**Kick-off: 200 W AC servo motor, 60 mm flange**

Machine builders who use our 200 V servo drive want a matching motor for small robot axes and feed drives. We will build 100,000 a year on our own lines, with dedicated tooling where it helps.

**Output, at the shaft with its seal fitted**
- 0.637 N m continuous at 3000 rpm, 2.23 N m peak, 6000 rpm maximum.
- The drive gives 1.6 A continuous and 5.8 A peak. It reads a 20-bit incremental encoder over a 5 V supply and one serial pair.
- Rotor inertia at most 0.35 × 10⁻⁴ kg m². No holding brake.

**Mounting**
- 60 mm square flange, pilot 50 h7 and 3 mm high, four M5 screws on a 70 mm circle, tightened from the motor's side with a straight key.
- Shaft 14 h6, 30 mm long, with a 5 × 5 × 14 key and an M5 thread 8 mm deep.
- Runout: shaft 0.02 mm, pilot and face 0.04 mm.

**Room and mass**
- At most 90 mm behind the mounting face and 1.1 kg.
- One side may rise 15 mm above the flange's square. The other three stay within 1 mm of it.

**Loads and surroundings**
- 245 N across the shaft, 25 mm from the mounting face, with 74 N along it either way. Calculated bearing life 20,000 h at 3000 rpm.
- Air up to 40 °C, winding within class B (130 °C).
- IP65, except at the shaft opening and the plugs. Gear oil may stand against the shaft end.

**Leads and service**
- Power and encoder leads about 0.3 m long, with our latching plugs. Both leave on the raised side, toward the shaft. The body is earthed through the power lead.
- A 50 N pull on either lead must not reach its contacts.
- The shaft seal and both leads can be replaced without disturbing the bearings, the winding or the encoder's alignment.

# The design

### What the shaft asks of the air gap

0.637 N m at 314 rad/s is 200 W. I allow 0.09 N m for seal, bearings and iron, so the gap must give 0.73 N m at 1.6 A. At 6000 rpm the winding's own voltage must stay below 200 V.

The bearings sit 9 and 54.5 mm behind the mounting face. With 245 N acting 25 mm in front of it, the front one carries 245 × 79.5 / 45.5 = 428 N and the rear one 183 N.

### Fitting it into 90 mm

| Choice | Taken | Alternative | Why it loses |
|---|---|---|---|
| Winding | 12 teeth, one coil each, 10 poles | Coils spread over many slots | Heads of about 14 mm instead of 5.6 make the body about 97 mm long |
| Stator core | 12 separate segments | One-piece ring, wound through its slots | 78 nested turns need 14.3 of the 15.4 mm² beside a tooth; a nozzle in a 1.65 mm slot opening can't lay them so neatly |
| Rotor diameter | 34 mm | 38 mm | Inertia grows by (38/34)⁴ = 1.56, to about 0.44 × 10⁻⁴ kg m² |
| Front bearing | 6202 | 6002 | About 11,000 h of life |
| Encoder | Glass disc, 2048 lines | Magnet on the shaft end | One period a turn must be split 2²⁰ times; the disc needs 512 steps a period |

### Turns, magnets and voltage

The stack is 22.5 mm long and the mean gap diameter 34.4 mm. Four coils of 78 turns in series give 312 turns a phase, with a winding factor of 0.933. N42SH magnets, about 2.5 mm thick, should give a fundamental of 0.95 T when warm.

- Rated: 1.5 × 0.933 × 312 × 0.95 T × 0.0344 m × 0.0225 m × 2.26 A = 0.73 N m in the gap. That leaves almost no margin after losses.
- Peak: in proportion to current this is 2.63 N m, so saturation may take 12 %.
- Voltage: a flux linkage of 0.043 Wb at 3142 rad/s gives 165 V between lines at 6000 rpm. Cold magnets raise it by about a tenth.

### Getting heat and torque out of separate teeth

A phase has 22.8 m of 0.4 mm wire, or 3.1 Ω. Copper loss is 3 × 1.6² × 3.1 = 24 W cold and about 33 W hot. Epoxy fills the winding heads, and the aluminium frame is shrunk on the iron. I estimate 120 °C in the winding.

Dovetails locate the segments, and the frame clamps them with 0.09 mm of interference. An 80 K rise takes 0.05 mm of it. If a tight tolerance leaves only 0.02 mm, the 2 mm wall still presses with 1.8 MPa, which holds about 20 N m at a friction of 0.1. A shoulder in the bore stops the ring, and a key clocks it, so that the power socket faces its window.

Film liners and moulded end insulators overlap by 1.75 mm. With the film's thickness, that makes a 2 mm path from wire to iron.

### Holding magnets at 6000 rpm

Each 3.3 g magnet pulls outward with 20 N. Should every bond fail, the 0.15 mm stainless sleeve carries the ten at 8 MPa. The running gap outside it is 0.4 mm. Brass end rings give stock for balancing.

### Shaft, bearings and a seal that comes off alone

With 74 N of thrust and 40 N of spring preload, the 6202's equivalent load is about 460 N. Its 7.65 kN rating then gives 25,000 h. The rear 6000 slides in its seat on a wave washer, so the shaft can grow.

Bending is highest in the front bearing: 245 × 34 / 331 mm³ = 25 MPa, low for C45 even with a notch factor of three at the circlip groove. The rear reaction bends the front joint with 7.5 N m. Four M3 tie screws at only 1 kN each keep it closed up to about 56 N m.

A retainer with its own screws clamps the front bearing from inside. The seal sits in a separate holder under three screws in the pilot face, so it comes out while the bearing stays clamped.

### A 0.3 mm gap behind a hot motor

The disc runs 0.3 mm from the mask, set by a shim under its hub. Its bore has 0.3 mm of play, so it can be centred by its own track on the turning shaft. An error of 3 µm at 13 mm radius is 0.8 arcmin. A 74 N push inward beats the 40 N spring, so the front bearing's axial play comes off the 0.3 mm gap; what remains must be worked out before release. A moulded cup carries the lamp and the board, and shuts the optics in. The board may reach 100 °C, so its electronic parts are specified for 125 °C. The small connector for the lead is of a kind rated for 105 °C, as the usual one stops at 85 °C, 15 K short.

A processor with two 12-bit converters splits each period. At full swing, one of the 512 steps is 2048 × 2π / 512 = 25 counts. A transceiver beside the lead's connector drives the serial pair. The small parts round them aren't drawn.

### Leads, earth and water

The power lead plugs into a socket on the winding's connection board, through a window in the rear bracket. Its earth core ends on bare machined metal under the outlet cover and lies in a loop, to come taut last. From there the tie screws and the front bracket must carry the earth to the frame, so the screws' seats and the frame's front face are masked from paint, as is a spot under the label for a probe. At 0.2 Ω mm²/m, one M3 screw adds only 0.2 × 0.049 / 5.0 = 0.002 Ω over its 49 mm, so the contacts decide. Every motor must measure below 0.1 Ω from lug to frame. The encoder lead is laid into an open keyhole beside the outlet and plugs into its board. A flanged ferrule crimped on each sheath takes the pull.

O-rings of 1 mm in 0.8 mm deep grooves close both ends of the frame. The covers stand on feet that squeeze their gaskets from 1.25 to 1 mm.

### Materials and processes at 100,000 a year

| Pieces | Material | Process | What it asks |
|---|---|---|---|
| Front and rear brackets | A380 | Die-cast, machined | Draft, 0.5 mm stock on end faces; tie screws' seats masked from the rear one's paint |
| Frame | 6063-T6 | Extruded, bored, painted | One section; boring leaves shoulder and key; front face masked from paint |
| Seal holder, encoder hub | 6061-T6 | Turned | Round shapes |
| Bearing retainer, balance rings | DC01, brass | Stamped | Flat |
| Shaft | C45 | Turned, hardened at the seal, ground | Centres, reliefs at shoulders |
| Stator and rotor sheets | M400-50A | Stamped | Interlocks, so the die delivers packs |
| Magnet sleeve | 304 | Cut from drawn tube | Constant wall |
| Covers, tooth insulators, encoder base | PBT-GF30 V0 | Injection moulded | Draft; gates clear of fits |
| Slot liners; separators and label | PET | Formed warm; die-cut | Thin film |
| Gaskets, lead bush | NBR | Compression moulded | Simple parting |
| Connection and encoder boards | FR4 | Etched | Round outlines |

Bought: bearings, oil seal, O-rings, magnets, wire, resin, disc, optics, chips, leads with their plugs and ferrules, screws and other small standard parts.

### Order of assembly

1. Wind the teeth, join them into a ring, shrink the frame on, solder the connection board and pot.
2. Build, magnetise and balance the rotor, then press on its rear bearing.
3. Fit front bearing and retainer in the bracket, press the rotor in, and add circlip and seal holder.
4. Lower the stator over the rotor. The 26 mm rear bearing passes the resin's 31.4 mm opening.
5. Close with the rear bracket and tie screws, then connect the power lead and close its outlet.
6. Mount and align the encoder, connect its lead, store the rotor offset and close the rear cover.

### Check against the brief

| Target | Verdict |
|---|---|
| 0.637 N m continuous | To be tested; calculated at about 0.64, no margin. If it falls short, the stack needs more sheets, which also raise the voltage at 6000 rpm |
| 2.23 N m peak | To be tested; depends on saturation, still to be calculated for the teeth at 5.8 A |
| 6000 rpm on 200 V | To be tested: at no load 165 V warm and about 180 V cold, from an estimated field; the winding's drop under load is yet to be added |
| Encoder, 20 bits | To be tested: 2048 × 512 = 2²⁰, but the processor's program for the drive's serial protocol is still to be written |
| Inertia 0.35 × 10⁻⁴ kg m² | Met, about 0.28 |
| Flange and shaft interfaces | Met as drawn: 60 mm square, pilot 49.975–50.000 × 3, holes on 70; shaft 13.989–14.000 × 30, key 5 × 5 × 14, M5 thread 8.3 deep; relieved corners let a key reach the M5 heads |
| Runout | Not yet met by the tolerances; once it is, to be tested on shaft, pilot and face. The zones of pilot and front bearing seat allow 0.025 + 0.020 = 0.045 mm, over 0.04, so they must be tightened; shaft end and face still need runout limits |
| 90 mm; 15 mm on one side | Met: 80 and 12 |
| Other sides within 1 mm | Met; label 0.2, gate marks up to 0.5 |
| 1.1 kg | Met, 0.9 to 1.0 |
| 20,000 h | Met for fatigue, 25,000 h; grease life to be tested |
| Class B | To be tested; estimate 120 °C |
| IP65; gear oil at the shaft | To be tested |
| Leads and earth | Leads met: about 0.3 m, leaving forward on the raised side. Earth to be tested on every motor, below 0.1 Ω: the path from the rear bracket to the painted frame crosses a sealed joint, through the tie screws and their bare contacts |
| 50 N on the leads | To be tested. The power ferrule bears on two ribs; the encoder ferrule bears mainly on one side, through rubber |
| Seal and leads replaceable | Met; the shaft's key must come out before the seal holder |

Two thin places stay open: 0.6 mm of unloaded wall beside the rear cover's screw pockets, and 1.2 mm of gasket land behind the outlet, where the cover's gate needs a notch. The wall must fill in moulding and the land must hold in the IP65 test, or the pockets and the gate have to move.

A damaged winding could put 200 V on the frame. So the motor's release waits until the first ones pass the earth test, and after that none leaves the line without it.

design.py (build123d, millimetres) builds the pieces and their assembly, and ends with product, the parts list, where each made piece names the folder of its shop programs. Its other words: bodies: what moves as one, the first standing still; joins: how the copies of a body hold; joints: a tree, each at 0 in the pose drawn; flexible: thin and springy; cables: drawn only; order: each copy with the way it comes from, and how far; show: about six seconds of the product at work; stands: false if it is held, hung or bolted down; mounted: what a wall, door or bench holds; in_place: wound, tied or threaded where it sits; yearly: how many are made in a year; spec: the ratings, loads, sizes and flows of such a product; drives: what moves each axis; tools: tool points with their payload; tolerances: datums, sizes and fits that matter, by piece. Part 1 of 3:

FILE: design.py
"""AC servo motor, 200 W at 3000 rpm, 60 mm flange: 12 slots, 10 poles, optical encoder, flying leads.

The pieces of the body are drawn in the motor's frame: Z runs along the shaft from the mounting face to the rear, Y is up.
"""

import functools
import math

from build123d import *


# Mounting face: 60 mm servo flange, pilot 50 h7, 4 x 5.5 on PCD 70
SIDE, FLANGE_T, FLANGE_R = 60, 6, 5
BOLT_PCD, BOLT_HOLE = 70, 5.5
SPOT_FACE = 9.5  # behind the flange, for an ISO 4762 M5 head on an ISO 7092 washer
PILOT_D, PILOT_H = 49.99, 3

# Body: seams along the axis, and the corner reliefs
FRONT_END, FRAME_END, REAR_END, LENGTH = 13.5, 53.5, 66, 80
RELIEF, RELIEF_R, EDGE_R = 20, 5.5, 1.5
FLUTE_AT, FLUTE_R, FLUTE_DEEP = 26, 2, 0.6
LUG_SHORT, LUG_LONG = 16.5, 26.5  # a screw in a lug, from the two middle planes
BORE, SHOULDER_D, REGISTER_L, UNDERCUT_D, UNDERCUT_W = 56, 54.6, 2.8, 56.4, 1  # the frame's bore, and the shoulder that the stator stops on
SPLINE_W, SPLINE_R, SPLINE_ANGLE, SPLINE_PLAY = 1.6, 26.1, 7.5, 0.1  # a key on that shoulder, this far from a tooth's middle, clocks the stator
LEAD_IN, EDGE_BREAK = 0.3, 0.3
STOCK, DRAFT, CORE_DRAFT = 0.5, 1.3, 3  # die castings
MOULD_DRAFT, PIN_DRAFT, SHUT_OFF = 1, 0.6, 3.5  # of walls, of pins and ribs, and where steel shuts on steel
SPIGOT_D, SPIGOT_ID, SPIGOT_L = 55.98, 52, 2.5
GROOVE_D, GROOVE_W, O_RING_ID, O_RING_CORD = 54.4, 1.3, 54, 1
RIB_W, CORING_D, PIN_HOLE = 5, 4.4, 2.4  # ribs, and cored holes in the lugs
TIE_L, TIE_HOLE, TIE_SEAT, TIE_NOTCH_R = 55, 3.4, 62.7, 3.2
TIE_TAP, TIE_DRILL = 7, 8.5
GASKET_T, GASKET_GAP, RUBBER_GRIP = 1.25, 1, 0.1  # free, squeezed as far as the covers' feet let it, and oversize in a slot

# Seal holder and front bearing (6202)
RECESS_D, RECESS_Z = 45.2, 1.5
HOLDER_D, HOLDER_FACE, HOLDER_BOSS_D = 44, -2, 34
HOLDER_DISH_D, HOLDER_DISH, HOLDER_HOLE = 19.5, 0.2, 16
HOLDER_SPIGOT_D, HOLDER_END, LIP_D = 31.96, 3.2, 32
FACE_SCREW_R, FACE_SCREW_L, FACE_SEAT, FACE_HOLE, FACE_POCKET = 19.5, 5, 0.5, 2.2, 4.2
FACE_TAP, FACE_DRILL = 4.7, 5.5  # blind M2 in the bracket, for the face screws and the retainer's
OPTION_R, OPTION_TAP, OPTION_DRILL = 14.2, 3, 4.2  # two M2.5 for a projecting seal holder
SEAL_OD, SEAL_W, SEAL_Z = 24, 4, -2  # its lip faces the machine's oil
FRONT_BEARING, FRONT_BEARING_Z = (15, 21.4, 35, 11), 3.5  # bore, inner ring, outside, width
FRONT_SEAT_D, FRONT_BOSS_R, FRONT_BOSS_END, FRONT_POCKET_Z = 35.01, 20.5, 14.3, 5  # the boss ends 0.2 short, so that the retainer grips the narrowest bearing
RETAINER_ID, RETAINER_OD, RETAINER_T = 30, 51.7, 2  # its rim is piloted in the spigot
RETAINER_SCREW_R, RETAINER_SCREW_L, COUNTERSINK_D = 21, 6, 4.48  # ISO 10642 M2, from inside: the bearing stays clamped while the seal is changed
RETAINER_Z = FRONT_BEARING_Z + FRONT_BEARING[3]

# Rear bracket and rear bearing (6000), inside
REAR_BEARING, REAR_BEARING_Z = (10, 15.1, 26, 8), 50.5
REAR_SEAT_D, REAR_BOSS_R, REAR_ROOM_R, WEB_HOLE = 26.01, 15, 26.2, 10
WAVE_OD, WAVE_ID, WAVE_T = 25.6, 21.4, 0.3
WAVE_H, WAVE_PRESS = 1.4, 0.3  # 40 N at this fitted height; free it stands 3.2 high, but is drawn only 0.3 into its seat
WAVE_Z = REAR_BEARING_Z + REAR_BEARING[3]
RIB_Z, WEB_Z, ENCODER_Z = 56.5, 60, 62.5
ENCODER_SEAT_D, COVER_PILOT_D, COVER_PILOT_H = 48, 50.8, 2
WINDOW_W, WINDOW_L, WINDOW_R, WINDOW_X, WINDOW_Z, WINDOW_FLOOR = 8.6, 4.4, 1.6, 2.7, 57, 24
PAD_W, TAB_Z = 28, 63.5
EARTH_X, EARTH_Z, EARTH_TAP, LUG_T, LUG_L = -4.5, 56.3, 6, 0.6, 4.3  # the earth lug lies on milled, unpainted metal under the outlet cover
LOCK_OD, LOCK_T, LOCK_W = 5.6, 1, 1  # DIN 7980 M3

# Shaft: end 14 h6 x 30, key DIN 6885 A 5 x 5 x 14, M5 x 8 behind its centre
SHAFT_D, SHAFT_OUT = 13.995, 30
KEY_W, KEY_L, KEY_DEEP, KEY_Z = 5, 14, 3, -21.5
END_TAP, END_DRILL = 11, 14
CENTRE_ANGLE, END_CENTRE_D, STUB_CENTRE_D = 60, 8.1, 5  # threaded centres after DIN 332-D
JOURNAL_D, JOURNAL_Z = 15.005, -3  # seal track and front bearing seat, 15 k5
CLIP_D, CLIP_T, CLIP_SLOT = 14.3, 1, 1.1  # DIN 471 15 x 1
COLLAR_D, CORE_SEAT_D, STEP_D = 20, 16.04, 13
REAR_JOURNAL_D, NECK_D, STUB_D, STUB_Z, SHAFT_END = 10.004, 9, 5.995, 63, 66.3  # 10 k5 and 6 h6
STUB_TAP, STUB_DRILL, RELIEF_W = 7, 8.5, 0.8

# Bands of the fits, under and over the size as drawn
PILOT_BAND, SHAFT_BAND, KEYWAY_BAND = [-0.015, 0.01], [-0.006, 0.005], [-0.03, 0]  # 50 h7, 14 h6 and 5 N9
JOURNAL_BAND, REAR_JOURNAL_BAND = [-0.004, 0.004], [-0.003, 0.003]  # 15 k5 and 10 k5
FRONT_SEAT_BAND, REAR_SEAT_BAND = [-0.01, 0.015], [-0.01, 0.011]  # 35 H7 and 26 H7
SPIGOT_BAND, BORE_BAND = [-0.009, 0.01], "JS6"  # 56 g6 in 56 JS6
AXIS_ZONE, PILOT_ZONE = 0.02, 0.025  # position of the bearing seats and the frame's bores, and of the pilot

# Stator
SLOTS, SHEET, SHEETS, STACK_Z = 12, 0.5, 45, 23.5
STACK_L = SHEET * SHEETS
STACK_END = STACK_Z + STACK_L
STATOR_R, STATOR_BORE_R = 28.045, 17.4  # 0.09 of shrink fit in the frame, of which 0.04 is left when it is 80 K warmer
TOOTH_W, SHOE_W, SHOE_Y, YOKE_Y, SLOT_CORNER = 4.8, 7.4, 18.5, 24.8, 0.35
TONGUE_AT, TONGUE_NECK, TONGUE_L, TONGUE_FLANK, TONGUE_R, TONGUE_PLAY = 26.8, 0.8, 0.9, 15, 0.2, 0.02  # a dovetail
DIMPLE_D, DIMPLE_H, DIMPLE_GRIP, DIMPLE_Y = 1.2, 0.25, 0.02, (20, 23.2)  # half-sheared interlocks, by which the die packs the sheets
PEG_Y, PEG_D, PEG_H, PEG_PLAY = 26.2, 1.2, 1.5, 0.1
BARREL_H, BARREL_R, CHEEK_H, CHEEK_W, CAP_IN_R, CAP_OUT_R = 2.3, 0.4, 5.6, 11.6, 17.6, 27
SHOULDER_H, FENCE_W, FENCE_R = 4.4, 4, 25.5  # at the rear, the outer cheek steps back from the bracket's spigot
BLOCK_W, BLOCK_Y, BLOCK_Z, BLOCK_H, POST_W, POST_H = 7, 16.3, 2.2, 5.4, 1.8, 7  # the posts hold the board 1.5 above the coils
PIN_D, PIN_SEAT_D, PIN_X, PIN_Y, PIN_FOOT, PIN_L = 1, 0.99, 2.3, 17.55, 3.1, 5.5
FILM, LINER_OUT, LINER_YOKE, LINER_SHOE = 0.25, 1.75, 3.9, 1.9  # round a liner's end it is 2 mm from wire to iron
LEDGE_Z = LINER_OUT + 0.1  # an insulator's ledge leaves play for the liner's trimmed length
TURNS, WIRE_D, COIL_BUILD, COIL_GAP = 78, 0.4, 3.2, 0.15
SEPARATOR_W, SEPARATOR_R, SEPARATOR_L = 6, 22.2, 32
LINK_ID, LINK_OD, LINK_T, LINK_HOLE = 32.6, 49.8, 1, 1.2
LINK_Z = STACK_END + POST_H
LINK_END = LINK_Z + LINK_T
POTTING_Z, POTTING_STEP, POTTING_END, POTTING_ID, POTTING_REAR_ID, POTTING_REAR_OD = 17.2, 50.7, 55.2, 35, 31.4, 51.4

HEADER_W, HEADER_H, HEADER_Y, HEADER_END, HEADER_PITCH = 9.2, 4.4, 16.5, 24, 2.5
HEADER_LEG_Y, HEADER_LEG_OUT = (22.7, 19.4, 22.7), 0.5  # staggered legs, and how far they stand under the board
PLUG_W, PLUG_T, PLUG_NOSE, PLUG_TOP = 7.8, 3.2, 19, 32

# Rotor
POLES, CORE_BORE, CORE_FLAT, CORE_RIB_W, CORE_RIB_H, CORE_DIMPLE_R = 10, 16, 14.2, 0.8, 0.5, 11
MAGNET_W, MAGNET_L, MAGNET_TOP, CROWN_R, BOND = 8.3, 22.3, 16.75, 15, 0.02
RING_OD, RING_T = 33.64, 1.5
SLEEVE_OD, SLEEVE_T = 34, 0.15
RING_Z = STACK_Z - RING_T
CORE_SEAT_END = STACK_END + RING_T + 1

# Encoder
BASE_D, BASE_H, BASE_WALL, BASE_FLOOR, BASE_HOLE = 47.8, 9, 1.4, 1.2, 14
BASE_SCREW_R, BASE_SCREW_L, BASE_BOSS_D, BASE_SCREW_HOLE = 20, 14, 5.4, 2.4
GATE_FLAT = 0.5  # on the base's pilot, as deep as the gate's vestige stands
HUB_D, HUB_BORE, HUB_BORE_END, HUB_FLANGE_D, HUB_FLANGE_T, HUB_SPIGOT_D = 11, 6, 67, 16, 1.2, 9.7  # the spigot leaves room to centre the disc by its track
HUB_SEAT, HUB_POCKET, HUB_HOLE, HUB_END, HUB_SCREW_L = 68.3, 6.4, 3.4, 69.6, 8
SHIM_OD, SHIM_T = 12, 0.5  # DIN 988, chosen from 0.1 to 1 to set the disc 0.3 from the mask
HUB_Z = STUB_Z + SHIM_T
DISC_D, DISC_BORE, DISC_T, DISC_Z, TRACK_R = 32, 10, 1, 68.3, 13
LAMP_D, LAMP_SEAT, LAMP_H, LAMP_PITCH, LAMP_LEAD_R, LAMP_WIRE = 4.7, 1.8, 2.6, 2.54, 19.5, 0.45
DETECTOR_W, DETECTOR_T, MASK_T = 4, 1.2, 0.7
BOARD_D, BOARD_T, BOARD_HOLE, LAMP_HOLE = 46, 1, 2.5, 0.9  # the screw holes leave room to align the mask to the disc
BOARD_Z = ENCODER_Z + BASE_H
SOCKET_X, SOCKET_Y, SOCKET_W, SOCKET_L, SOCKET_H, SOCKET_PITCH = 8.5, 13.5, 9.5, 4.1, 4.25, 1.25
PROCESSOR_W, TRANSCEIVER_W, CHIP_T = 5, 3, 0.9
PROCESSOR_AT, TRANSCEIVER_AT = (-7, 0), (8.5, 6)  # on the board's rear, the transceiver beside the socket

# Rear cover, with the hood for the encoder lead
COVER_Z = REAR_END + GASKET_GAP
COVER_RELIEF, COVER_EDGE_R, COVER_WALL = 20.1, 0.8, 2
ROOM_R, BULGE_R, COVER_BOSS_R, COVER_FOOT_D = 27.5, 5.6, 4, 4.6
BAY_L, BAY_W, ROOM_CORNER_R, ROOM_FILLET = 55.6, 29, 1.5, COVER_WALL / 2
COVER_SCREW_L, COVER_SEAT, COVER_HOLE, COVER_POCKET = 16, 77.3, 2.9, 5.3
COVER_TAP, COVER_DRILL = 6, 7.5
SIGNAL_D, SIGNAL_X, SIGNAL_Y, SIGNAL_HOLE = 6, 15.5, 33.3, 7.4
HOOD_X, HOOD_W, HOOD_H, HOOD_R, HOOD_END, HOOD_WALL, CHUTE_W = 12, 17, 10, 5, 77.6, 1.3, 7.6
HOOD_SLOPE_Z, HOOD_SLOPE = 71.5, 28
SIGNAL_BUSH_BORE, SIGNAL_FLANGE = 5.7, (8.6, 7.2, 0.6)  # width, height and corner of the crimped ferrule's flange
FERRULE_L, FERRULE_T, FERRULE_FLANGE_T, FERRULE_PLAY, STOP_W = 3.5, 0.5, 1, 0.15, 1  # and the covers' ribs that trap a flange
SIGNAL_FERRULE_Z = REAR_END + GASKET_T

# Outlet for the power lead
OUTLET_W, OUTLET_L, OUTLET_TOP, OUTLET_Z, OUTLET_WALL = 25, 20, 42, 52, 1.5
OUTLET_CORNER, OUTLET_SHOULDER, OUTLET_EDGE = 2, 3, 0.8
OUTLET_SCREW_X, OUTLET_SCREW_Y, OUTLET_SEAT, OUTLET_SCREW_L, OUTLET_HOLE, OUTLET_NOTCH_R = 9.9, 7.4, 39, 12, 2.3, 2.4
OUTLET_TAP, OUTLET_DRILL, OUTLET_FOOT_D, OUTLET_POST_R = 4, 5, 4.3, 3.2
OUTLET_FOOT = SIDE / 2 + GASKET_GAP
BEAD, BEAD_H = 1, 2  # of the gasket, round the outlet
GATE_NOTCH_W, GATE_NOTCH_DEEP = 3.5, 1.3  # in the gasket's rear edge, for the vestige of the cover's gate
POWER_D, POWER_Y, DOME_D, DOME_L = 7, 35.6, 12, 4
BUSH_BORE, BUSH_SLOT, BUSH_LIP_D, BUSH_LIP = 6.5, 9, 9.8, 1  # between lead and slot the neck is squeezed by a quarter
POWER_FLANGE, GASKET_OPEN_Z = (12.8, 9.2, 1), 50.3
POWER_FERRULE_Z = OUTLET_Z - OUTLET_L / 2 + OUTLET_WALL + BUSH_LIP + 3 * FERRULE_PLAY
CORE_D, SIGNAL_CORE_D, TWIST_TIE_D = 1.5, 0.8, 1.8
LABEL_W, LABEL_L, LABEL_T, LABEL_Z = 24, 27, 0.2, 37

# Plugs at the ends of the leads
POWER_PLUG, SIGNAL_PLUG = (12, 24, 11), (18, 36, 11)


def polar(radius, angle):
    return radius * math.cos(math.radians(angle)), radius * math.sin(math.radians(angle))


def pinwheel(x, y):
    return [(x, y), (-y, x), (-x, -y), (y, -x)]


def lean(depth, angle=CORE_DRAFT):
    return depth * math.tan(math.radians(angle))


BOLTS = [polar(BOLT_PCD / 2, 45 + 90 * k) for k in range(4)]
TIES = pinwheel(-LUG_SHORT, LUG_LONG)
COVER_SCREWS = pinwheel(LUG_SHORT, LUG_LONG)
FACE_ANGLES, BASE_ANGLES = (90, 210, 330), (0, 120, 240)
FACE_SCREWS = [polar(FACE_SCREW_R, a) for a in FACE_ANGLES]
RETAINER_SCREWS = [polar(RETAINER_SCREW_R, a) for a in FACE_ANGLES]
BASE_SCREWS = [polar(BASE_SCREW_R, a) for a in BASE_ANGLES]
OPTION_HOLES = [(OPTION_R, 0), (-OPTION_R, 0)]
HEADER_LEGS = [((k - 1) * HEADER_PITCH, y) for k, y in enumerate(HEADER_LEG_Y)]
PHASE_PADS = [(WINDOW_X + x, y) for x, y in HEADER_LEGS]
STATOR_DIMPLES = [(0, y) for y in DIMPLE_Y]
ROTOR_DIMPLES = [polar(CORE_DIMPLE_R, 90 + 720 / POLES * k) for k in range(POLES // 2)]
LAMP_PADS = [(x, -LAMP_LEAD_R) for x in (-LAMP_PITCH / 2, LAMP_PITCH / 2)]
TOOTH_ANGLES = [360 / SLOTS * (k + 0.5) for k in range(SLOTS)]
COIL_PINS = [tuple(Vector(x, PIN_Y).rotate(Axis.Z, a))[:2] for a in TOOTH_ANGLES for x in (-PIN_X, PIN_X)]
CORE_DRILL = {2: 1.6, 2.5: 2.05, 3: 2.5, 5: 4.2}  # tap drills
UP = (Align.CENTER, Align.CENTER, Align.MIN)
DOWN = (Align.CENTER, Align.CENTER, Align.MAX)


def half_section(*corners):
    """The section of a round piece, from (radius, z) corners; a third number rounds that corner."""
    with BuildSketch(Plane.XZ) as section:
        with BuildLine():
            Polyline(*[c[:2] for c in corners], close=True)
        make_face()
        for c in corners:
            if len(c) == 3:
                fillet(section.vertices().sort_by_distance((c[0], c[1], 0))[0], c[2])
    return section.sketch


def drafted(section, height):
    """Two sections for a loft whose walls lean in by the mould's draft."""
    top = Face(section.face().outer_wire().offset_2d(-lean(height, MOULD_DRAFT)))
    return [section.face(), Pos(0, 0, height) * top]


def body_section(z, relief=RELIEF, edge=EDGE_R):
    """The square of the body, with its corners relieved for the mounting screws."""
    with BuildSketch(Plane.XY.offset(z)) as section:
        Rectangle(SIDE, SIDE)
        with GridLocations(2 * relief + SIDE, 2 * relief + SIDE, 2, 2):
            RectangleRounded(SIDE, SIDE, RELIEF_R, mode=Mode.SUBTRACT)
        fillet([v for v in section.vertices() if max(abs(v.X), abs(v.Y)) > SIDE / 2 - 0.01], edge)
    return section.sketch


def hood_section(z):
    """The hood over the encoder lead, standing on the top of the body."""
    with BuildSketch(Plane.XY.offset(z)) as section:
        with Locations((HOOD_X, SIGNAL_Y)):
            Rectangle(HOOD_W, HOOD_H)
        fillet(section.vertices().group_by(Axis.Y)[0], EDGE_R)
        fillet(section.vertices().group_by(Axis.Y)[-1], HOOD_R)
    return section.sketch


def lead_slot_section(z, oversize=0):
    """A keyhole, open to the top, into which the finished encoder lead is laid."""
    with BuildSketch(Plane.XY.offset(z)) as section:
        with Locations((SIGNAL_X, SIGNAL_Y)):
            Circle(SIGNAL_HOLE / 2 + oversize)
            Rectangle(SIGNAL_D + 2 * oversize, HOOD_H, align=(Align.CENTER, Align.MIN))
    return section.sketch


def spline_section(angle, play=0):
    """The frame's key; with play, the notch that takes it."""
    with BuildSketch() as section:
        with Locations(polar(BORE / 2, angle)):
            RectangleRounded(BORE - 2 * (SPLINE_R - play), SPLINE_W + 2 * play, 0.4 + play, rotation=angle)
    return section.sketch


def rib_section(z, angles, inner, outer):
    with BuildSketch(Plane.XY.offset(z)) as section:
        for angle in angles:
            with Locations(polar((inner + outer) / 2, angle)):
                Rectangle(outer - inner, RIB_W, rotation=angle)
    return section.sketch


def core_pins(places, z, d):
    with BuildSketch(Plane.XY.offset(z)) as section:
        with Locations(*places):
            Circle(d / 2)
    return section.sketch


def spigot_corners(shoulder, way):
    """A bracket's spigot with its O-ring groove, from the shoulder to the end face."""
    r, end = SPIGOT_D / 2, shoulder + way * SPIGOT_L
    return [(GROOVE_D / 2, shoulder), (GROOVE_D / 2, shoulder + way * GROOVE_W), (r, shoulder + way * GROOVE_W), (r, end - way * LEAD_IN), (r - LEAD_IN, end)]


# ---------------------------------------------------------------- housing


@functools.cache
def front_casting():
    top, boss = FRONT_END + SPIGOT_L + STOCK, FRONT_BOSS_END + STOCK
    pilot, recess, seat, lip = PILOT_D / 2 + STOCK, RECESS_D / 2 - STOCK, FRONT_SEAT_D / 2 - STOCK / 2, LIP_D / 2 - STOCK
    wall = SPIGOT_ID / 2 - STOCK / 2
    with BuildPart() as casting:
        with BuildSketch(Plane.XY.offset(-STOCK)):
            RectangleRounded(SIDE, SIDE, FLANGE_R)
        extrude(amount=FLANGE_T + STOCK, taper=DRAFT)
        extrude(body_section(-STOCK, RELIEF + 0.2), FRONT_END + 2 * STOCK, taper=DRAFT)
        revolve(half_section((0, -PILOT_H - STOCK), (pilot, -PILOT_H - STOCK), (pilot + lean(PILOT_H), -STOCK), (0, -STOCK)), Axis.Z)
        revolve(half_section((0, FRONT_END), (SPIGOT_D / 2 + STOCK + lean(3), FRONT_END), (SPIGOT_D / 2 + STOCK, top), (0, top)), Axis.Z)
        # the pocket round the bearing boss, and the three ribs that carry the face screws and the retainer's
        depth = top - FRONT_POCKET_Z
        revolve(half_section((0, top), (0, boss), (FRONT_BOSS_R, boss), (FRONT_BOSS_R + lean(boss - FRONT_POCKET_Z), FRONT_POCKET_Z, 1), (wall - lean(depth), FRONT_POCKET_Z, 1), (wall, top)), Axis.Z, mode=Mode.SUBTRACT)
        extrude(rib_section(boss, FACE_ANGLES, FACE_SCREW_R - 1, SPIGOT_ID / 2 + 1), FRONT_POCKET_Z - 1 - boss, taper=-CORE_DRAFT)
        extrude(core_pins(COVER_SCREWS, FRONT_END + STOCK, CORING_D), 3 - FRONT_END - STOCK, taper=CORE_DRAFT, mode=Mode.SUBTRACT)
        extrude(core_pins(TIES, FRONT_END + STOCK, PIN_HOLE), -TIE_DRILL - STOCK, taper=CORE_DRAFT, mode=Mode.SUBTRACT)
        # cored recess, lip and bearing seat
        floor, shoulder = RECESS_Z - STOCK, FRONT_BEARING_Z + STOCK
        revolve(half_section((0, -PILOT_H - STOCK), (recess + lean(4), -PILOT_H - STOCK), (recess, floor), (lip, floor), (lip + lean(3), shoulder), (seat - lean(boss - shoulder), shoulder), (seat, boss), (0, boss)), Axis.Z, mode=Mode.SUBTRACT)
    return casting.part


def make_front_bracket():
    pilot, recess, seat, lip, c = PILOT_D / 2, RECESS_D / 2, FRONT_SEAT_D / 2, LIP_D / 2, LEAD_IN
    end = FRONT_END + SPIGOT_L
    with BuildPart() as bracket:
        add(front_casting())
        turned = half_section(
            (SIDE, 0), (pilot, 0), (pilot, c - PILOT_H), (pilot - c, -PILOT_H), (recess + c, -PILOT_H), (recess, c - PILOT_H), (recess, RECESS_Z),
            (lip + c, RECESS_Z), (lip, RECESS_Z + c), (lip, FRONT_BEARING_Z), (seat, FRONT_BEARING_Z), (seat, FRONT_BOSS_END - c), (seat + c, FRONT_BOSS_END),
            (SPIGOT_ID / 2, FRONT_BOSS_END), (SPIGOT_ID / 2, end), *spigot_corners(FRONT_END, 1)[::-1], (SIDE, FRONT_END),
            (SIDE, end + 1), (0, end + 1), (0, -PILOT_H - 1), (SIDE, -PILOT_H - 1))
        revolve(turned, Axis.Z, mode=Mode.SUBTRACT)
        chamfer(bracket.faces().filter_by(Plane.XY).filter_by_position(Axis.Z, -c, c)[0].outer_wire().edges(), EDGE_BREAK)
        with Locations(*[Location((x, y, 0), (180, 0, 0)) for x, y in BOLTS]):
            CounterSinkHole(BOLT_HOLE / 2, BOLT_HOLE / 2 + EDGE_BREAK, counter_sink_angle=90)
        with Locations(*[(x, y, FLANGE_T) for x, y in BOLTS]):
            Cylinder(SPOT_FACE / 2, FRONT_END, align=UP, mode=Mode.SUBTRACT)
        with Locations(*[Location((x, y, RECESS_Z), (180, 0, 0)) for x, y in FACE_SCREWS], *[Pos(x, y, FRONT_BOSS_END) for x, y in RETAINER_SCREWS]):
            CounterBoreHole(CORE_DRILL[2] / 2, 2 / 2, FACE_TAP, FACE_DRILL)
        with Locations(*[(x, y, FRONT_END) for x, y in TIES]):
            CounterBoreHole(CORE_DRILL[3] / 2, 3 / 2, TIE_TAP, TIE_DRILL)
    return bracket.part


def holder_corners():
    """The seal holder's section: outside from the front face to the spigot, then inside back to the front."""
    c, boss, rim, spigot, seat = LEAD_IN, HOLDER_BOSS_D / 2, HOLDER_D / 2, HOLDER_SPIGOT_D / 2, SEAL_OD / 2
    outside = [(boss - c, -PILOT_H), (boss, c - PILOT_H), (boss, HOLDER_FACE), (rim, HOLDER_FACE), (rim, RECESS_Z), (spigot, RECESS_Z), (spigot, HOLDER_END - c), (spigot - c, HOLDER_END)]
    inside = [(seat + c, HOLDER_END), (seat, HOLDER_END - 0.8), (seat, SEAL_Z), (HOLDER_HOLE / 2, SEAL_Z), (HOLDER_HOLE / 2, HOLDER_DISH - PILOT_H), (HOLDER_DISH_D / 2, HOLDER_DISH - PILOT_H), (HOLDER_DISH_D / 2 + HOLDER_DISH, -PILOT_H)]
    return outside + inside


def make_seal_holder():
    with BuildPart() as holder:
        revolve(half_section(*holder_corners()), Axis.Z)
        with Locations(*[Location((x, y, HOLDER_FACE), (180, 0, 0)) for x, y in FACE_SCREWS]):
            CounterBoreHole(FACE_HOLE / 2, FACE_POCKET / 2, FACE_SEAT - HOLDER_FACE)
        with Locations(*[Location((x, y, -PILOT_H), (180, 0, 0)) for x, y in OPTION_HOLES]):
            CounterBoreHole(CORE_DRILL[2.5] / 2, 2.5 / 2, OPTION_TAP, OPTION_DRILL)
    return holder.part


def make_retainer():
    with BuildPart() as retainer:
        with BuildSketch():
            Circle(RETAINER_OD / 2)
            Circle(RETAINER_ID / 2, mode=Mode.SUBTRACT)
        extrude(amount=RETAINER_T)
        with Locations(*[(x, y, RETAINER_T) for x, y in RETAINER_SCREWS]):
            CounterSinkHole(FACE_HOLE / 2, COUNTERSINK_D / 2, counter_sink_angle=90)
    return retainer.part


def frame_section():
    """The extrusion; of its hole and key, boring leaves the shoulder."""
    flute = RELIEF + FLUTE_R - FLUTE_DEEP
    with BuildSketch() as section:
        add(body_section(0))
        with Locations(*pinwheel(flute, FLUTE_AT), *pinwheel(FLUTE_AT, flute)):
            Circle(FLUTE_R, mode=Mode.SUBTRACT)
        with Locations(*TIES):
            Circle(TIE_HOLE / 2, mode=Mode.SUBTRACT)
        Circle(SHOULDER_D / 2, mode=Mode.SUBTRACT)
        add(spline_section(270 + SPLINE_ANGLE))
    return section.sketch


def outlet_screws(z):
    """The places of two outlet screws on the top of the body, pointing down."""
    return [Location((x, SIDE / 2, z), (-90, 0, 0)) for x in (-OUTLET_SCREW_X, OUTLET_SCREW_X)]


def make_frame():
    r, c, undercut = BORE / 2, LEAD_IN, UNDERCUT_D / 2
    register = [(0, FRONT_END), (r + c, FRONT_END), (r, FRONT_END + c), (r, FRONT_END + REGISTER_L), (0, FRONT_END + REGISTER_L)]
    seat = [(0, STACK_Z), (undercut, STACK_Z), (undercut, STACK_Z + UNDERCUT_W), (r, STACK_Z + UNDERCUT_W), (r, FRAME_END - c), (r + c, FRAME_END), (0, FRAME_END)]
    with BuildPart() as frame:
        extrude(Plane.XY.offset(FRONT_END) * frame_section(), FRAME_END - FRONT_END)
        for corners in (register, seat):
            revolve(half_section(*corners), Axis.Z, mode=Mode.SUBTRACT)
        with Locations(*outlet_screws(OUTLET_Z - OUTLET_SCREW_Y)):
            Hole(2 / 2, OUTLET_DRILL)  # they end on the shrunk-in iron, so that no resin reaches them
    return frame.part


@functools.cache
def rear_casting():
    face, nose, boss = REAR_END + STOCK, FRAME_END - SPIGOT_L - STOCK, REAR_BEARING_Z - STOCK
    top, wall, seat = face + COVER_PILOT_H, REAR_ROOM_R, REAR_SEAT_D / 2 - STOCK / 2
    with BuildPart() as casting:
        with BuildSketch(Plane.XY.offset(face)):
            add(body_section(0, RELIEF + 0.2))
            with Locations((0, SIDE / 2)):
                Rectangle(PAD_W, 3 * STOCK)  # pad under the outlet
        extrude(amount=FRAME_END - STOCK - face, taper=DRAFT)
        extrude(hood_section(face), TAB_Z - STOCK - face, taper=CORE_DRAFT)
        revolve(half_section((0, nose), (SPIGOT_D / 2 + STOCK, nose), (SPIGOT_D / 2 + STOCK + lean(3), FRAME_END), (0, FRAME_END)), Axis.Z)
        revolve(half_section((0, face), (COVER_PILOT_D / 2 + STOCK + lean(2), face), (COVER_PILOT_D / 2 + STOCK, top), (0, top)), Axis.Z)
        # the room for the connection board and its socket, the bearing boss, and ribs for the encoder screws
        revolve(half_section((0, nose), (wall, nose), (wall - lean(WEB_Z - nose), WEB_Z, 1), (0, WEB_Z)), Axis.Z, mode=Mode.SUBTRACT)
        revolve(half_section((0, boss), (REAR_BOSS_R, boss), (REAR_BOSS_R + lean(WEB_Z - boss), WEB_Z - 0.8), (REAR_BOSS_R + 1.3, WEB_Z), (0, WEB_Z)), Axis.Z)
        extrude(rib_section(RIB_Z, BASE_ANGLES, REAR_BOSS_R - 1, wall + 1), WEB_Z + 1 - RIB_Z, taper=-CORE_DRAFT)
        extrude(core_pins(TIES, FRAME_END - STOCK, TIE_HOLE - 0.2), TIE_SEAT - FRAME_END + 2 * STOCK, taper=CORE_DRAFT, mode=Mode.SUBTRACT)
        extrude(core_pins(COVER_SCREWS, FRAME_END - STOCK, CORING_D), REAR_END - COVER_DRILL - FRAME_END - STOCK, taper=CORE_DRAFT, mode=Mode.SUBTRACT)
        # cored bearing seat, shaft hole and encoder seat
        floor, bed, hole, room = WAVE_Z + WAVE_H - STOCK, ENCODER_Z + STOCK, WEB_HOLE / 2 - STOCK, ENCODER_SEAT_D / 2 - STOCK
        revolve(half_section((0, boss), (seat, boss), (seat - lean(floor - boss), floor), (hole + lean(4), floor), (hole, bed), (room, bed), (room + lean(top - bed), top), (0, top)), Axis.Z, mode=Mode.SUBTRACT)
    return casting.part


def make_rear_bracket():
    c, seat, room, pilot = LEAD_IN, REAR_SEAT_D / 2, ENCODER_SEAT_D / 2, COVER_PILOT_D / 2
    nose, top, floor = FRAME_END - SPIGOT_L, REAR_END + COVER_PILOT_H, WAVE_Z + WAVE_H
    with BuildPart() as bracket:
        add(rear_casting())
        turned = half_section(
            (SIDE, FRAME_END), *spigot_corners(FRAME_END, -1), (REAR_BOSS_R + 3, nose), (REAR_BOSS_R + 3, REAR_BEARING_Z), (seat + c, REAR_BEARING_Z), (seat, REAR_BEARING_Z + c), (seat, floor),
            (WEB_HOLE / 2, floor), (WEB_HOLE / 2, ENCODER_Z), (room, ENCODER_Z), (room, top - c), (room + c, top), (pilot - c, top), (pilot, top - c), (pilot, REAR_END), (SIDE, REAR_END),
            (SIDE, top + 1), (0, top + 1), (0, nose - 2), (SIDE, nose - 2))
        revolve(turned, Axis.Z, mode=Mode.SUBTRACT)
        # the outlet's seat and the window for the power lead's plug
        with Locations((0, SIDE / 2, TAB_Z)):
            Box(SIDE, HOOD_H, TAB_Z - nose, align=(Align.CENTER, Align.MIN, Align.MAX), mode=Mode.SUBTRACT)
        with BuildSketch(Plane.XZ.offset(-SIDE / 2)):
            with Locations((WINDOW_X, WINDOW_Z)):
                RectangleRounded(WINDOW_W, WINDOW_L, WINDOW_R)
        extrude(amount=SIDE / 2 - WINDOW_FLOOR, mode=Mode.SUBTRACT)
        with Locations(*outlet_screws(OUTLET_Z + OUTLET_SCREW_Y)):
            CounterBoreHole(CORE_DRILL[2] / 2, 2 / 2, OUTLET_TAP, OUTLET_DRILL)
        # notches for the heads of the tie screws
        with BuildSketch(Plane.XY.offset(TIE_SEAT)):
            with Locations(*pinwheel(-LUG_SHORT - TIE_NOTCH_R, LUG_LONG + TIE_NOTCH_R)):
                RectangleRounded(4 * TIE_NOTCH_R, 4 * TIE_NOTCH_R, TIE_NOTCH_R)
        extrude(amount=REAR_END - TIE_SEAT, mode=Mode.SUBTRACT)
        with Locations(*[(x, y, REAR_END) for x, y in TIES]):
            Hole(TIE_HOLE / 2, REAR_END - nose)
        with Locations(*[(x, y, REAR_END) for x, y in COVER_SCREWS]):
            CounterBoreHole(CORE_DRILL[2.5] / 2, 2.5 / 2, COVER_TAP, COVER_DRILL)
        with Locations(*[(x, y, ENCODER_Z) for x, y in BASE_SCREWS]):
            Hole(2 / 2, ENCODER_Z - RIB_Z)
        with Locations(Location((EARTH_X, SIDE / 2, EARTH_Z), (-90, 0, 0))):
            Hole(3 / 2, EARTH_TAP)
        extrude(lead_slot_section(TAB_Z), REAR_END - TAB_Z, mode=Mode.SUBTRACT)
    return bracket.part


def hood_roof(inset=0):
    """The plane in which the hood slopes down to the rear."""
    return Plane((0, SIGNAL_Y + HOOD_H / 2, HOOD_SLOPE_Z), z_dir=(0, *polar(1, HOOD_SLOPE))).offset(-inset)


@functools.cache
def cover_room():
    """What the core of the mould forms in the rear cover: the encoder's room, the hood's, and the cored lugs."""
    depth = LENGTH - COVER_WALL - COVER_Z
    with BuildPart() as room:
        with BuildSketch(Plane.XY.offset(COVER_Z)) as plan:
            Circle(ROOM_R)
            for turn in (0, 90):
                Rectangle(BAY_L, BAY_W, rotation=turn)
            for places, radius in ((TIES, BULGE_R), (COVER_SCREWS, COVER_BOSS_R)):
                with Locations(*places):
                    Circle(radius, mode=Mode.SUBTRACT)
            fillet(plan.vertices(), ROOM_CORNER_R)
        extrude(amount=depth)
        draft(room.faces().sort_by(Axis.Z)[1:-1], Plane.XY.offset(COVER_Z), MOULD_DRAFT)
        fillet(room.faces().sort_by(Axis.Z)[-1].edges(), ROOM_FILLET)
        with BuildSketch(Plane.XY.offset(COVER_Z), mode=Mode.PRIVATE) as hood:
            left, right = HOOD_X - HOOD_W / 2 + HOOD_WALL, HOOD_X + HOOD_W / 2 - HOOD_WALL
            floor, top = SIGNAL_Y - HOOD_H / 2 + HOOD_WALL, SIGNAL_Y + HOOD_H / 2 - HOOD_WALL
            Polygon((left, RELIEF), (left + CHUTE_W, RELIEF), (left + CHUTE_W, floor), (right, floor), (right, top), (left, top), align=None)
            fillet(hood.vertices().group_by(Axis.Y)[1], 0.5)
            fillet(hood.vertices().group_by(Axis.Y)[-1], HOOD_R - HOOD_WALL)
        loft(drafted(hood.sketch, HOOD_END - HOOD_WALL - COVER_Z), ruled=True)
        # two ribs stand behind the ferrule's flange, so that the lead can't be pushed in
        with BuildSketch(Plane.XY.offset(SIGNAL_FERRULE_Z + FERRULE_FLANGE_T)):
            with Locations((right, floor)):
                Rectangle(2 * STOP_W, 2 * STOP_W)
            with Locations((right - SIGNAL_FLANGE[0] + STOP_W, top)):
                Rectangle(STOP_W, 4 * STOP_W)
        extrude(amount=HOOD_END - COVER_Z - GASKET_T - FERRULE_FLANGE_T, taper=-PIN_DRAFT, mode=Mode.SUBTRACT)
        split(bisect_by=hood_roof(HOOD_WALL), keep=Keep.BOTTOM)
        extrude(core_pins(TIES, COVER_Z, CORING_D), depth, taper=MOULD_DRAFT)
    return room.part


def make_rear_cover():
    with BuildPart() as cover:
        extrude(body_section(COVER_Z, COVER_RELIEF, COVER_EDGE_R), LENGTH - COVER_Z, taper=MOULD_DRAFT)
        chamfer(cover.faces().sort_by(Axis.Z)[-1].edges(), LEAD_IN)
        extrude(hood_section(COVER_Z), HOOD_END - COVER_Z, taper=MOULD_DRAFT)
        split(bisect_by=hood_roof(), keep=Keep.BOTTOM)
        add(cover_room(), mode=Mode.SUBTRACT)
        # a foot under each screw stands on the bracket
        extrude(core_pins(COVER_SCREWS, COVER_Z, COVER_FOOT_D), -GASKET_GAP, taper=MOULD_DRAFT)
        extrude(core_pins(COVER_SCREWS, COVER_Z, COVER_HOLE), -GASKET_GAP, mode=Mode.SUBTRACT)
        extrude(core_pins(COVER_SCREWS, COVER_Z, COVER_HOLE), COVER_SEAT - COVER_Z, taper=-PIN_DRAFT, mode=Mode.SUBTRACT)
        with BuildSketch(Plane.XY.offset(COVER_SEAT)):
            with Locations(*COVER_SCREWS):
                Circle(COVER_POCKET / 2)
        extrude(amount=LENGTH - COVER_SEAT, taper=-MOULD_DRAFT, mode=Mode.SUBTRACT)
    return cover.part


def make_cover_gasket():
    """Flat under the rear cover, with a grommet for the encoder lead that fills the keyhole in the bracket."""
    with BuildPart() as gasket:
        with BuildSketch() as flat:
            add(body_section(0, COVER_RELIEF, COVER_EDGE_R))
            add(hood_section(0))
            offset(amount=-0.3)
            Circle(COVER_PILOT_D / 2 + 0.1, mode=Mode.SUBTRACT)
            with Locations(*COVER_SCREWS):
                Circle(COVER_FOOT_D / 2, mode=Mode.SUBTRACT)
        extrude(amount=GASKET_T)
        with BuildSketch():
            add(lead_slot_section(0, RUBBER_GRIP))
            add(flat.sketch, mode=Mode.INTERSECT)
        extrude(amount=TAB_Z - REAR_END)
        with Locations((SIGNAL_X, SIGNAL_Y)):
            Hole(SIGNAL_BUSH_BORE / 2)
    return gasket.part


def outlet_room_section():
    """The inside of the outlet, which leaves a post at each corner."""
    width, length, post = OUTLET_W - 2 * OUTLET_WALL, OUTLET_L - 2 * OUTLET_WALL, OUTLET_POST_R
    with BuildSketch() as section:
        Rectangle(width, length)
        with GridLocations(2 * (OUTLET_SCREW_X + post), 2 * (OUTLET_SCREW_Y + post), 2, 2):
            RectangleRounded(4 * post, 4 * post, post, mode=Mode.SUBTRACT)
        fillet([v for v in section.vertices() if abs(v.X) > width / 2 - 0.01 or abs(v.Y) > length / 2 - 0.01], 0.6)
    return section.sketch


def bush_neck_section(y, width=BUSH_SLOT):
    """The U of the slot in the outlet's front wall, which the bush fills; its sides lean, as the mould shuts along them."""
    axis, (x, rise) = POWER_Y - OUTLET_FOOT, polar(width / 2, SHUT_OFF)
    with BuildSketch(Plane.XZ.offset(-y)) as section:
        with Locations((0, axis)):
            Circle(width / 2)
        Trapezoid(2 * (x + lean(axis + rise, SHUT_OFF)), axis + rise, 90 - SHUT_OFF, align=(Align.CENTER, Align.MIN))
    return section.sketch


@functools.cache
def outlet_room():
    """What the core of the mould forms in the outlet cover."""
    height = OUTLET_TOP - OUTLET_FOOT
    with BuildPart() as room:
        loft(drafted(outlet_room_section(), height - OUTLET_WALL), ruled=True)
        with BuildSketch(Plane.XZ) as vault:
            Rectangle(OUTLET_W - 2 * OUTLET_WALL, height - OUTLET_WALL, align=(Align.CENTER, Align.MIN))
            fillet(vault.vertices().group_by(Axis.Y)[-1], OUTLET_SHOULDER - 1)
        extrude(amount=OUTLET_L, both=True, mode=Mode.INTERSECT)
        # ribs before and behind the ferrule's flange take pull and push; its flats, under the roof, take twist
        flange = OUTLET_Z - POWER_FERRULE_Z
        with BuildSketch():
            for gap, start, length in ((BUSH_LIP_D, flange + FERRULE_PLAY, 2 * STOP_W), (POWER_D + 2 * FERRULE_T, flange - FERRULE_FLANGE_T - FERRULE_PLAY - STOP_W, STOP_W)):
                with Locations((0, start)):
                    Rectangle(2 * OUTLET_SCREW_X, length, align=(Align.CENTER, Align.MIN))
                    Rectangle(gap + 3 * FERRULE_PLAY, length, align=(Align.CENTER, Align.MIN), mode=Mode.SUBTRACT)
        extrude(amount=height, taper=-PIN_DRAFT, mode=Mode.SUBTRACT)
        # a rib between two cores keeps the plug down in its socket
        with BuildSketch(Plane.XY.offset(PLUG_TOP + FERRULE_PLAY - OUTLET_FOOT)):
            with Locations((WINDOW_X - HEADER_PITCH / 2, OUTLET_Z - WINDOW_Z - CORE_D / 2)):
                Rectangle(STOP_W, WINDOW_L, align=(Align.CENTER, Align.MAX))
        extrude(amount=height, taper=-PIN_DRAFT, mode=Mode.SUBTRACT)
        extrude(bush_neck_section(OUTLET_L / 2), OUTLET_WALL + BUSH_LIP)
        with BuildSketch():
            with GridLocations(2 * OUTLET_SCREW_X, 2 * OUTLET_SCREW_Y, 2, 2):
                Circle(OUTLET_HOLE / 2 + 0.1)
        extrude(amount=OUTLET_SEAT - OUTLET_FOOT, taper=PIN_DRAFT)
    return room.part


def make_outlet_cover():
    """Z is up, +Y points to the shaft end."""
    height, seat = OUTLET_TOP - OUTLET_FOOT, OUTLET_SEAT - OUTLET_FOOT
    with BuildPart() as cover:
        with BuildSketch():
            Rectangle(OUTLET_W, OUTLET_L)
        extrude(amount=height, taper=MOULD_DRAFT)
        fillet(cover.edges().filter_by(Axis.Y).group_by(Axis.Z)[-1], OUTLET_SHOULDER)
        with BuildSketch():
            RectangleRounded(OUTLET_W, OUTLET_L, OUTLET_CORNER)
        extrude(amount=height, taper=MOULD_DRAFT, mode=Mode.INTERSECT)
        with BuildSketch(Plane.XY.offset(seat)):
            with GridLocations(2 * (OUTLET_SCREW_X + OUTLET_NOTCH_R), 2 * (OUTLET_SCREW_Y + OUTLET_NOTCH_R), 2, 2):
                RectangleRounded(4 * OUTLET_NOTCH_R, 4 * OUTLET_NOTCH_R, OUTLET_NOTCH_R)
        extrude(amount=height - seat + 1, taper=-MOULD_DRAFT, mode=Mode.SUBTRACT)
        with BuildSketch(Plane.YZ) as side:
            Trapezoid(OUTLET_L, height, 90 - MOULD_DRAFT, align=(Align.CENTER, Align.MIN))
            fillet(side.vertices().group_by(Axis.Y)[-1], OUTLET_EDGE)
        extrude(amount=OUTLET_W, both=True, mode=Mode.INTERSECT)
        add(outlet_room(), mode=Mode.SUBTRACT)
        # a foot under each screw stands on the body
        with BuildSketch():
            with GridLocations(2 * OUTLET_SCREW_X, 2 * OUTLET_SCREW_Y, 2, 2):
                Circle(OUTLET_FOOT_D / 2)
                Circle(OUTLET_HOLE / 2 + 0.1, mode=Mode.SUBTRACT)
        extrude(amount=-GASKET_GAP)
    return cover.part


def make_outlet_gasket():
    """Flat under the outlet cover, with a bead that rises round its foot as far as the bush; it is open over the plug and the earth lug."""
    with BuildPart() as gasket:
        with BuildSketch():
            RectangleRounded(OUTLET_W + 2 * BEAD, OUTLET_L + 2 * BEAD, OUTLET_CORNER + BEAD)
        extrude(amount=BEAD_H)
        fillet(gasket.faces().sort_by(Axis.Z)[-1].edges(), 0.7)
        with BuildSketch(Plane.XY.offset(GASKET_T)):
            RectangleRounded(OUTLET_W, OUTLET_L, OUTLET_CORNER)
            Rectangle(BUSH_SLOT, OUTLET_L, align=(Align.CENTER, Align.MIN))
        extrude(amount=BEAD_H, mode=Mode.SUBTRACT)
        with BuildSketch():
            add(outlet_room_section())
            with Locations((0, OUTLET_Z - GASKET_OPEN_Z)):
                Rectangle(OUTLET_W, OUTLET_L, align=(Align.CENTER, Align.MAX), mode=Mode.INTERSECT)
            with Locations((0, -OUTLET_L / 2 - BEAD)):
                RectangleRounded(GATE_NOTCH_W, 2 * GATE_NOTCH_DEEP, 0.3)
        extrude(amount=BEAD_H, mode=Mode.SUBTRACT)
        with GridLocations(2 * OUTLET_SCREW_X, 2 * OUTLET_SCREW_Y, 2, 2):
            Hole(OUTLET_FOOT_D / 2)
    return gasket.part


def make_lead_bush():
    """In the outlet cover's frame: a dome outside the wall, a neck in its slot and a lip behind it."""
    front, axis = OUTLET_L / 2, POWER_Y - OUTLET_FOOT
    inner = front - OUTLET_WALL - FERRULE_PLAY
    with BuildPart() as bush:
        with BuildSketch(Plane.XY.offset(axis)) as dome:
            with Locations((0, front)):
                Rectangle(DOME_D / 2, DOME_L, align=(Align.MIN, Align.MIN))
            fillet(dome.vertices().group_by(Axis.X)[-1].sort_by(Axis.Y)[-1], DOME_L / 2 + 0.4)
            with Locations((0, inner)):
                Rectangle(BUSH_LIP_D / 2, BUSH_LIP, align=(Align.MIN, Align.MAX))
        revolve(axis=Axis((0, 0, axis), (0, 1, 0)))
        extrude(bush_neck_section(front, BUSH_SLOT + 2 * RUBBER_GRIP), front - inner)
        split(bisect_by=Plane.XY)
        with BuildSketch(Plane.XZ):
            with Locations((0, axis)):
                Circle(BUSH_BORE / 2)
        extrude(amount=-OUTLET_L, mode=Mode.SUBTRACT)
    return bush.part


def make_label():
    with BuildPart() as label:
        with BuildSketch():
            RectangleRounded(LABEL_L, LABEL_W, 1)
        extrude(amount=LABEL_T)
    return label.part


# ---------------------------------------------------------------- stator; a tooth's pieces stand on +Y


def tooth_section(bore, outside):
    """Yoke, tooth and shoe of one segment, between two radii."""
    with BuildSketch() as section:
        Polygon((0, 0), polar(2 * outside, 90 - 180 / SLOTS), polar(2 * outside, 90 + 180 / SLOTS), align=None)
        Circle(outside, mode=Mode.INTERSECT)
        Circle(bore, mode=Mode.SUBTRACT)
        for side in (1, -1):
            Polygon(*[(side * x, y) for x, y in [(TOOTH_W / 2, YOKE_Y), (TOOTH_W / 2, SHOE_Y), (SHOE_W / 2, SHOE_Y), (SHOE_W / 2, 0), (outside, 0), (outside, YOKE_Y)]][::side], align=None, mode=Mode.SUBTRACT)
    return section.sketch


def dovetail_section(angle, play=0):
    """The tongue on the joint at that angle; with play, its groove."""
    neck, length = TONGUE_NECK / 2 + play, TONGUE_L + play
    head = neck + lean(length, TONGUE_FLANK)
    with BuildSketch() as section:
        with Locations(Location(polar(TONGUE_AT, angle), angle)):
            Polygon((-neck, 0), (neck, 0), (head, length), (-head, length), align=None)
    return section.sketch


@functools.cache
def segment_section():
    tongue, groove = dovetail_section(90 + 180 / SLOTS), dovetail_section(90 - 180 / SLOTS, TONGUE_PLAY)
    with BuildSketch() as section:
        add(tooth_section(STATOR_BORE_R, STATOR_R))
        fillet([v for v in section.vertices() if abs(v.X) < SHOE_W / 2 + 0.01], SLOT_CORNER)
        add(tongue)
        add(groove, mode=Mode.SUBTRACT)
        fillet([section.vertices().sort_by_distance(v.center())[0] for v in (*tongue.vertices(), *groove.vertices())], TONGUE_R)
        with Locations((0, PEG_Y)):
            Circle((PEG_D + PEG_PLAY) / 2, mode=Mode.SUBTRACT)
    return section.sketch


def lamination(section, dimples, last):
    """The dimples of each sheet are pressed into the pits of the next; the last sheet is pierced there, which ends the pack."""
    with BuildPart() as sheet:
        extrude(section, SHEET)
        with Locations(*dimples):
            Cylinder(DIMPLE_D / 2, SHEET if last else DIMPLE_H, align=UP, mode=Mode.SUBTRACT)
        if not last:
            with Locations(*[(x, y, SHEET) for x, y in dimples]):
                Cylinder((DIMPLE_D + DIMPLE_GRIP) / 2, DIMPLE_H, align=UP)
    return sheet.part


def make_stator_lamination():
    return lamination(segment_section(), STATOR_DIMPLES, last=False)


def make_stator_end_lamination():
    return lamination(segment_section(), STATOR_DIMPLES, last=True)


def inner_cheek_section(z, ledge):
    with BuildSketch(Plane.XY.offset(z)) as section:
        with Locations((0, SHOE_Y + ledge)):
            Rectangle(SHOE_W, SHOE_Y, align=(Align.CENTER, Align.MAX))
        Circle(CAP_IN_R, mode=Mode.SUBTRACT)
    return section.sketch


def outer_cheek_section(z, ledge, width=CHEEK_W, radius=CAP_OUT_R):
    with BuildSketch(Plane.XY.offset(z)) as section:
        with Locations((0, YOKE_Y - ledge)):
            Rectangle(width, SHOE_Y, align=(Align.CENTER, Align.MIN))
        Circle(radius, mode=Mode.INTERSECT)
    return section.sketch

def insulator_body(outer_height):
    """It lies on an end of the tooth: a barrel under the turns, and a cheek on each side of them. The liners lap its foot, and its ledges trap their ends."""
    with BuildPart() as body:
        with BuildSketch():
            add(inner_cheek_section(0, 0))
            add(outer_cheek_section(0, 0))
            with Locations((0, SHOE_Y)):
                Rectangle(TOOTH_W, YOKE_Y - SHOE_Y, align=(Align.CENTER, Align.MIN))
        extrude(amount=LEDGE_Z)
        with BuildSketch(Plane.XZ.offset(-SHOE_Y)) as barrel:
            with Locations((0, LEDGE_Z)):
                Rectangle(TOOTH_W + 2 * FILM, BARREL_H - LEDGE_Z, align=(Align.CENTER, Align.MIN))
            fillet(barrel.vertices().group_by(Axis.Y)[-1], BARREL_R)
        extrude(amount=SHOE_Y - YOKE_Y)
        extrude(inner_cheek_section(LEDGE_Z, FILM), BLOCK_H - LEDGE_Z, taper=PIN_DRAFT)
        extrude(outer_cheek_section(LEDGE_Z, FILM), outer_height - LEDGE_Z, taper=PIN_DRAFT)
        # a peg stands in the yoke, and a pip in the inner interlock's pit
        extrude(core_pins([(0, PEG_Y)], 0, PEG_D), -PEG_H, taper=MOULD_DRAFT)
        extrude(core_pins(STATOR_DIMPLES[:1], 0, DIMPLE_D - PEG_PLAY), PEG_PLAY / 2 - DIMPLE_H)
    return body.part


def make_insulator():
    """The front one, with a notch for the frame's key."""
    with BuildPart() as insulator:
        add(insulator_body(CHEEK_H))
        notch = spline_section(90 + SPLINE_ANGLE, SPLINE_PLAY)
        extrude(notch, LEDGE_Z, mode=Mode.SUBTRACT)
        extrude(Pos(0, 0, LEDGE_Z) * notch, CHEEK_H - LEDGE_Z, taper=-PIN_DRAFT, mode=Mode.SUBTRACT)
    return insulator.part


def make_pin_insulator():
    """The rear one: beyond the rotor's end, a block on its inner cheek carries the coil's two pins and a post for the board."""
    with BuildPart() as insulator:
        add(insulator_body(SHOULDER_H))
        extrude(outer_cheek_section(SHOULDER_H, FILM - 0.05, FENCE_W, FENCE_R), CHEEK_H - SHOULDER_H)
        with BuildSketch(Plane.XY.offset(BLOCK_Z)):
            with Locations((0, BLOCK_Y)):
                Rectangle(BLOCK_W, SHOE_Y - BLOCK_Y, align=(Align.CENTER, Align.MIN))
        extrude(amount=BLOCK_H - BLOCK_Z, taper=PIN_DRAFT)
        with BuildSketch(Plane.XY.offset(BLOCK_H)):
            with Locations((0, PIN_Y)):
                Rectangle(POST_W, POST_W)
        extrude(amount=POST_H - BLOCK_H, taper=MOULD_DRAFT)
        with Locations((-PIN_X, PIN_Y, BLOCK_H), (PIN_X, PIN_Y, BLOCK_H)):
            Hole(PIN_SEAT_D / 2, BLOCK_H - PIN_FOOT)
    return insulator.part


@functools.cache
def make_slot_liner():
    """A channel of film on the +X flank of the tooth; z = 0 is the middle of the stack."""
    with BuildPart() as liner:
        with BuildSketch():
            for inset, mode in ((0, Mode.ADD), (FILM, Mode.SUBTRACT)):
                with Locations((TOOTH_W / 2 + inset, (SHOE_Y + YOKE_Y) / 2)):
                    RectangleRounded(3 * LINER_YOKE, YOKE_Y - SHOE_Y - 2 * inset, 2 * FILM - inset, align=(Align.MIN, Align.CENTER), mode=mode)
            x, middle = TOOTH_W / 2, (SHOE_Y + YOKE_Y) / 2
            Polygon((0, 0), (x + LINER_SHOE, 0), (x + LINER_SHOE, middle), (x + LINER_YOKE, middle), (x + LINER_YOKE, STATOR_R), (0, STATOR_R), align=None, mode=Mode.INTERSECT)
        extrude(amount=STACK_L / 2 + LINER_OUT, both=True)
    return liner.part


def turn_section(y, build):
    """The outline of a turn that lies so far out from the liners and barrels."""
    with BuildSketch(Plane.XZ.offset(-y)) as section:
        RectangleRounded(TOOTH_W + 2 * (FILM + build), STACK_L + 2 * (BARREL_H + build), BARREL_R + build)
    return section.sketch


@functools.cache
def make_coil():
    """The turns as one body, with a tail to each pin; z = 0 is the middle of the stack."""
    slope, flank = math.tan(math.pi / SLOTS), TOOTH_W / 2 + FILM + COIL_GAP
    low, high, knee = SHOE_Y + 2 * FILM, YOKE_Y - 2 * FILM, (COIL_BUILD + flank) / slope
    with BuildPart() as coil:
        loft([turn_section(low, low * slope - flank), turn_section(knee, COIL_BUILD), turn_section(high, COIL_BUILD)], ruled=True)
        extrude(turn_section(STATOR_R, 0), STATOR_R, mode=Mode.SUBTRACT)
        wrap = STACK_L / 2 + BLOCK_H + 0.1
        with BuildSketch(Plane.XY.offset(wrap)):
            with Locations((-PIN_X, PIN_Y), (PIN_X, PIN_Y)):
                Circle(PIN_D / 2 + WIRE_D)
                Rectangle(WIRE_D, low + 1.5 * WIRE_D - PIN_Y, align=(Align.CENTER, Align.MIN))
                Circle(PIN_D / 2 + BOND, mode=Mode.SUBTRACT)
        extrude(amount=WIRE_D)
        with Locations((-PIN_X, low + WIRE_D, wrap), (PIN_X, low + WIRE_D, wrap)):
            Box(WIRE_D, WIRE_D, COIL_BUILD / 2, align=DOWN)
    return coil.part


def make_coil_pin():
    with BuildPart() as pin:
        Cylinder(PIN_D / 2, PIN_L, align=UP)  # the knurl on its foot isn't drawn
    return pin.part


def make_phase_separator():
    with BuildPart() as separator:
        with BuildSketch():
            RectangleRounded(SEPARATOR_L, SEPARATOR_W, 0.5)
        extrude(amount=FILM)
    return separator.part


def make_connection_board():
    with BuildPart() as board:
        with BuildSketch():
            Circle(LINK_OD / 2)
            Circle(LINK_ID / 2, mode=Mode.SUBTRACT)
            with Locations(*COIL_PINS, *PHASE_PADS):
                Circle(LINK_HOLE / 2, mode=Mode.SUBTRACT)
        extrude(amount=LINK_T)
    return board.part


def winding_plug_section(y, play=0):
    """The three-way plug, with its keyway on one side; z = 0 is the top of the connection board."""
    with BuildSketch(Plane.XZ.offset(-y)) as section:
        with Locations((0, WINDOW_Z - LINK_END)):
            RectangleRounded(PLUG_W + 2 * play, PLUG_T + 2 * play, 0.6 + play)
            with Locations((HEADER_PITCH / 2, PLUG_T / 2)):
                Rectangle(1 - 2 * play, 1 - 2 * play, mode=Mode.SUBTRACT)
    return section.sketch


def make_winding_socket():
    """A shrouded right-angle header on two feet; its mouth faces the window in the rear bracket."""
    axis, foot = WINDOW_Z - LINK_END, 0.8
    with BuildPart() as socket:
        with Locations((0, HEADER_Y, axis)):
            Box(HEADER_W, HEADER_END - HEADER_Y, HEADER_H, align=(Align.CENTER, Align.MIN, Align.CENTER))
        with Locations((0, (PLUG_NOSE + HEADER_END - foot) / 2)):
            with GridLocations(HEADER_W - foot, 0, 2, 1):
                Box(foot, HEADER_END - foot - PLUG_NOSE, axis, align=UP)
        extrude(core_pins(HEADER_LEGS, axis, PIN_D), -axis - LINK_T - HEADER_LEG_OUT)
        extrude(winding_plug_section(HEADER_END, -0.01), HEADER_END - PLUG_NOSE, mode=Mode.SUBTRACT)
    return socket.part


def make_winding_plug():
    with BuildPart() as plug:
        extrude(winding_plug_section(PLUG_TOP), PLUG_TOP - PLUG_NOSE)
        with Locations(*[Location((x, PLUG_TOP, WINDOW_Z - LINK_END), (-90, 0, 0)) for x, _ in HEADER_LEGS]):
            Hole(CORE_D / 2, 4)
    return plug.part


STACK_MIDDLE = STACK_Z + STACK_L / 2
TEETH = [Rot(0, 0, a) for a in TOOTH_ANGLES]
LINER_PLACES = [Pos(0, 0, STACK_MIDDLE), Location((0, 0, STACK_MIDDLE), (0, 180, 0))]
PIN_PLACES = [Pos(x, PIN_Y, STACK_END + PIN_FOOT) for x in (-PIN_X, PIN_X)]
SEPARATOR_PLACE = Rot(0, 0, 180 / SLOTS) * Location((-FILM / 2, SEPARATOR_R, STACK_MIDDLE), (0, 90, 0))
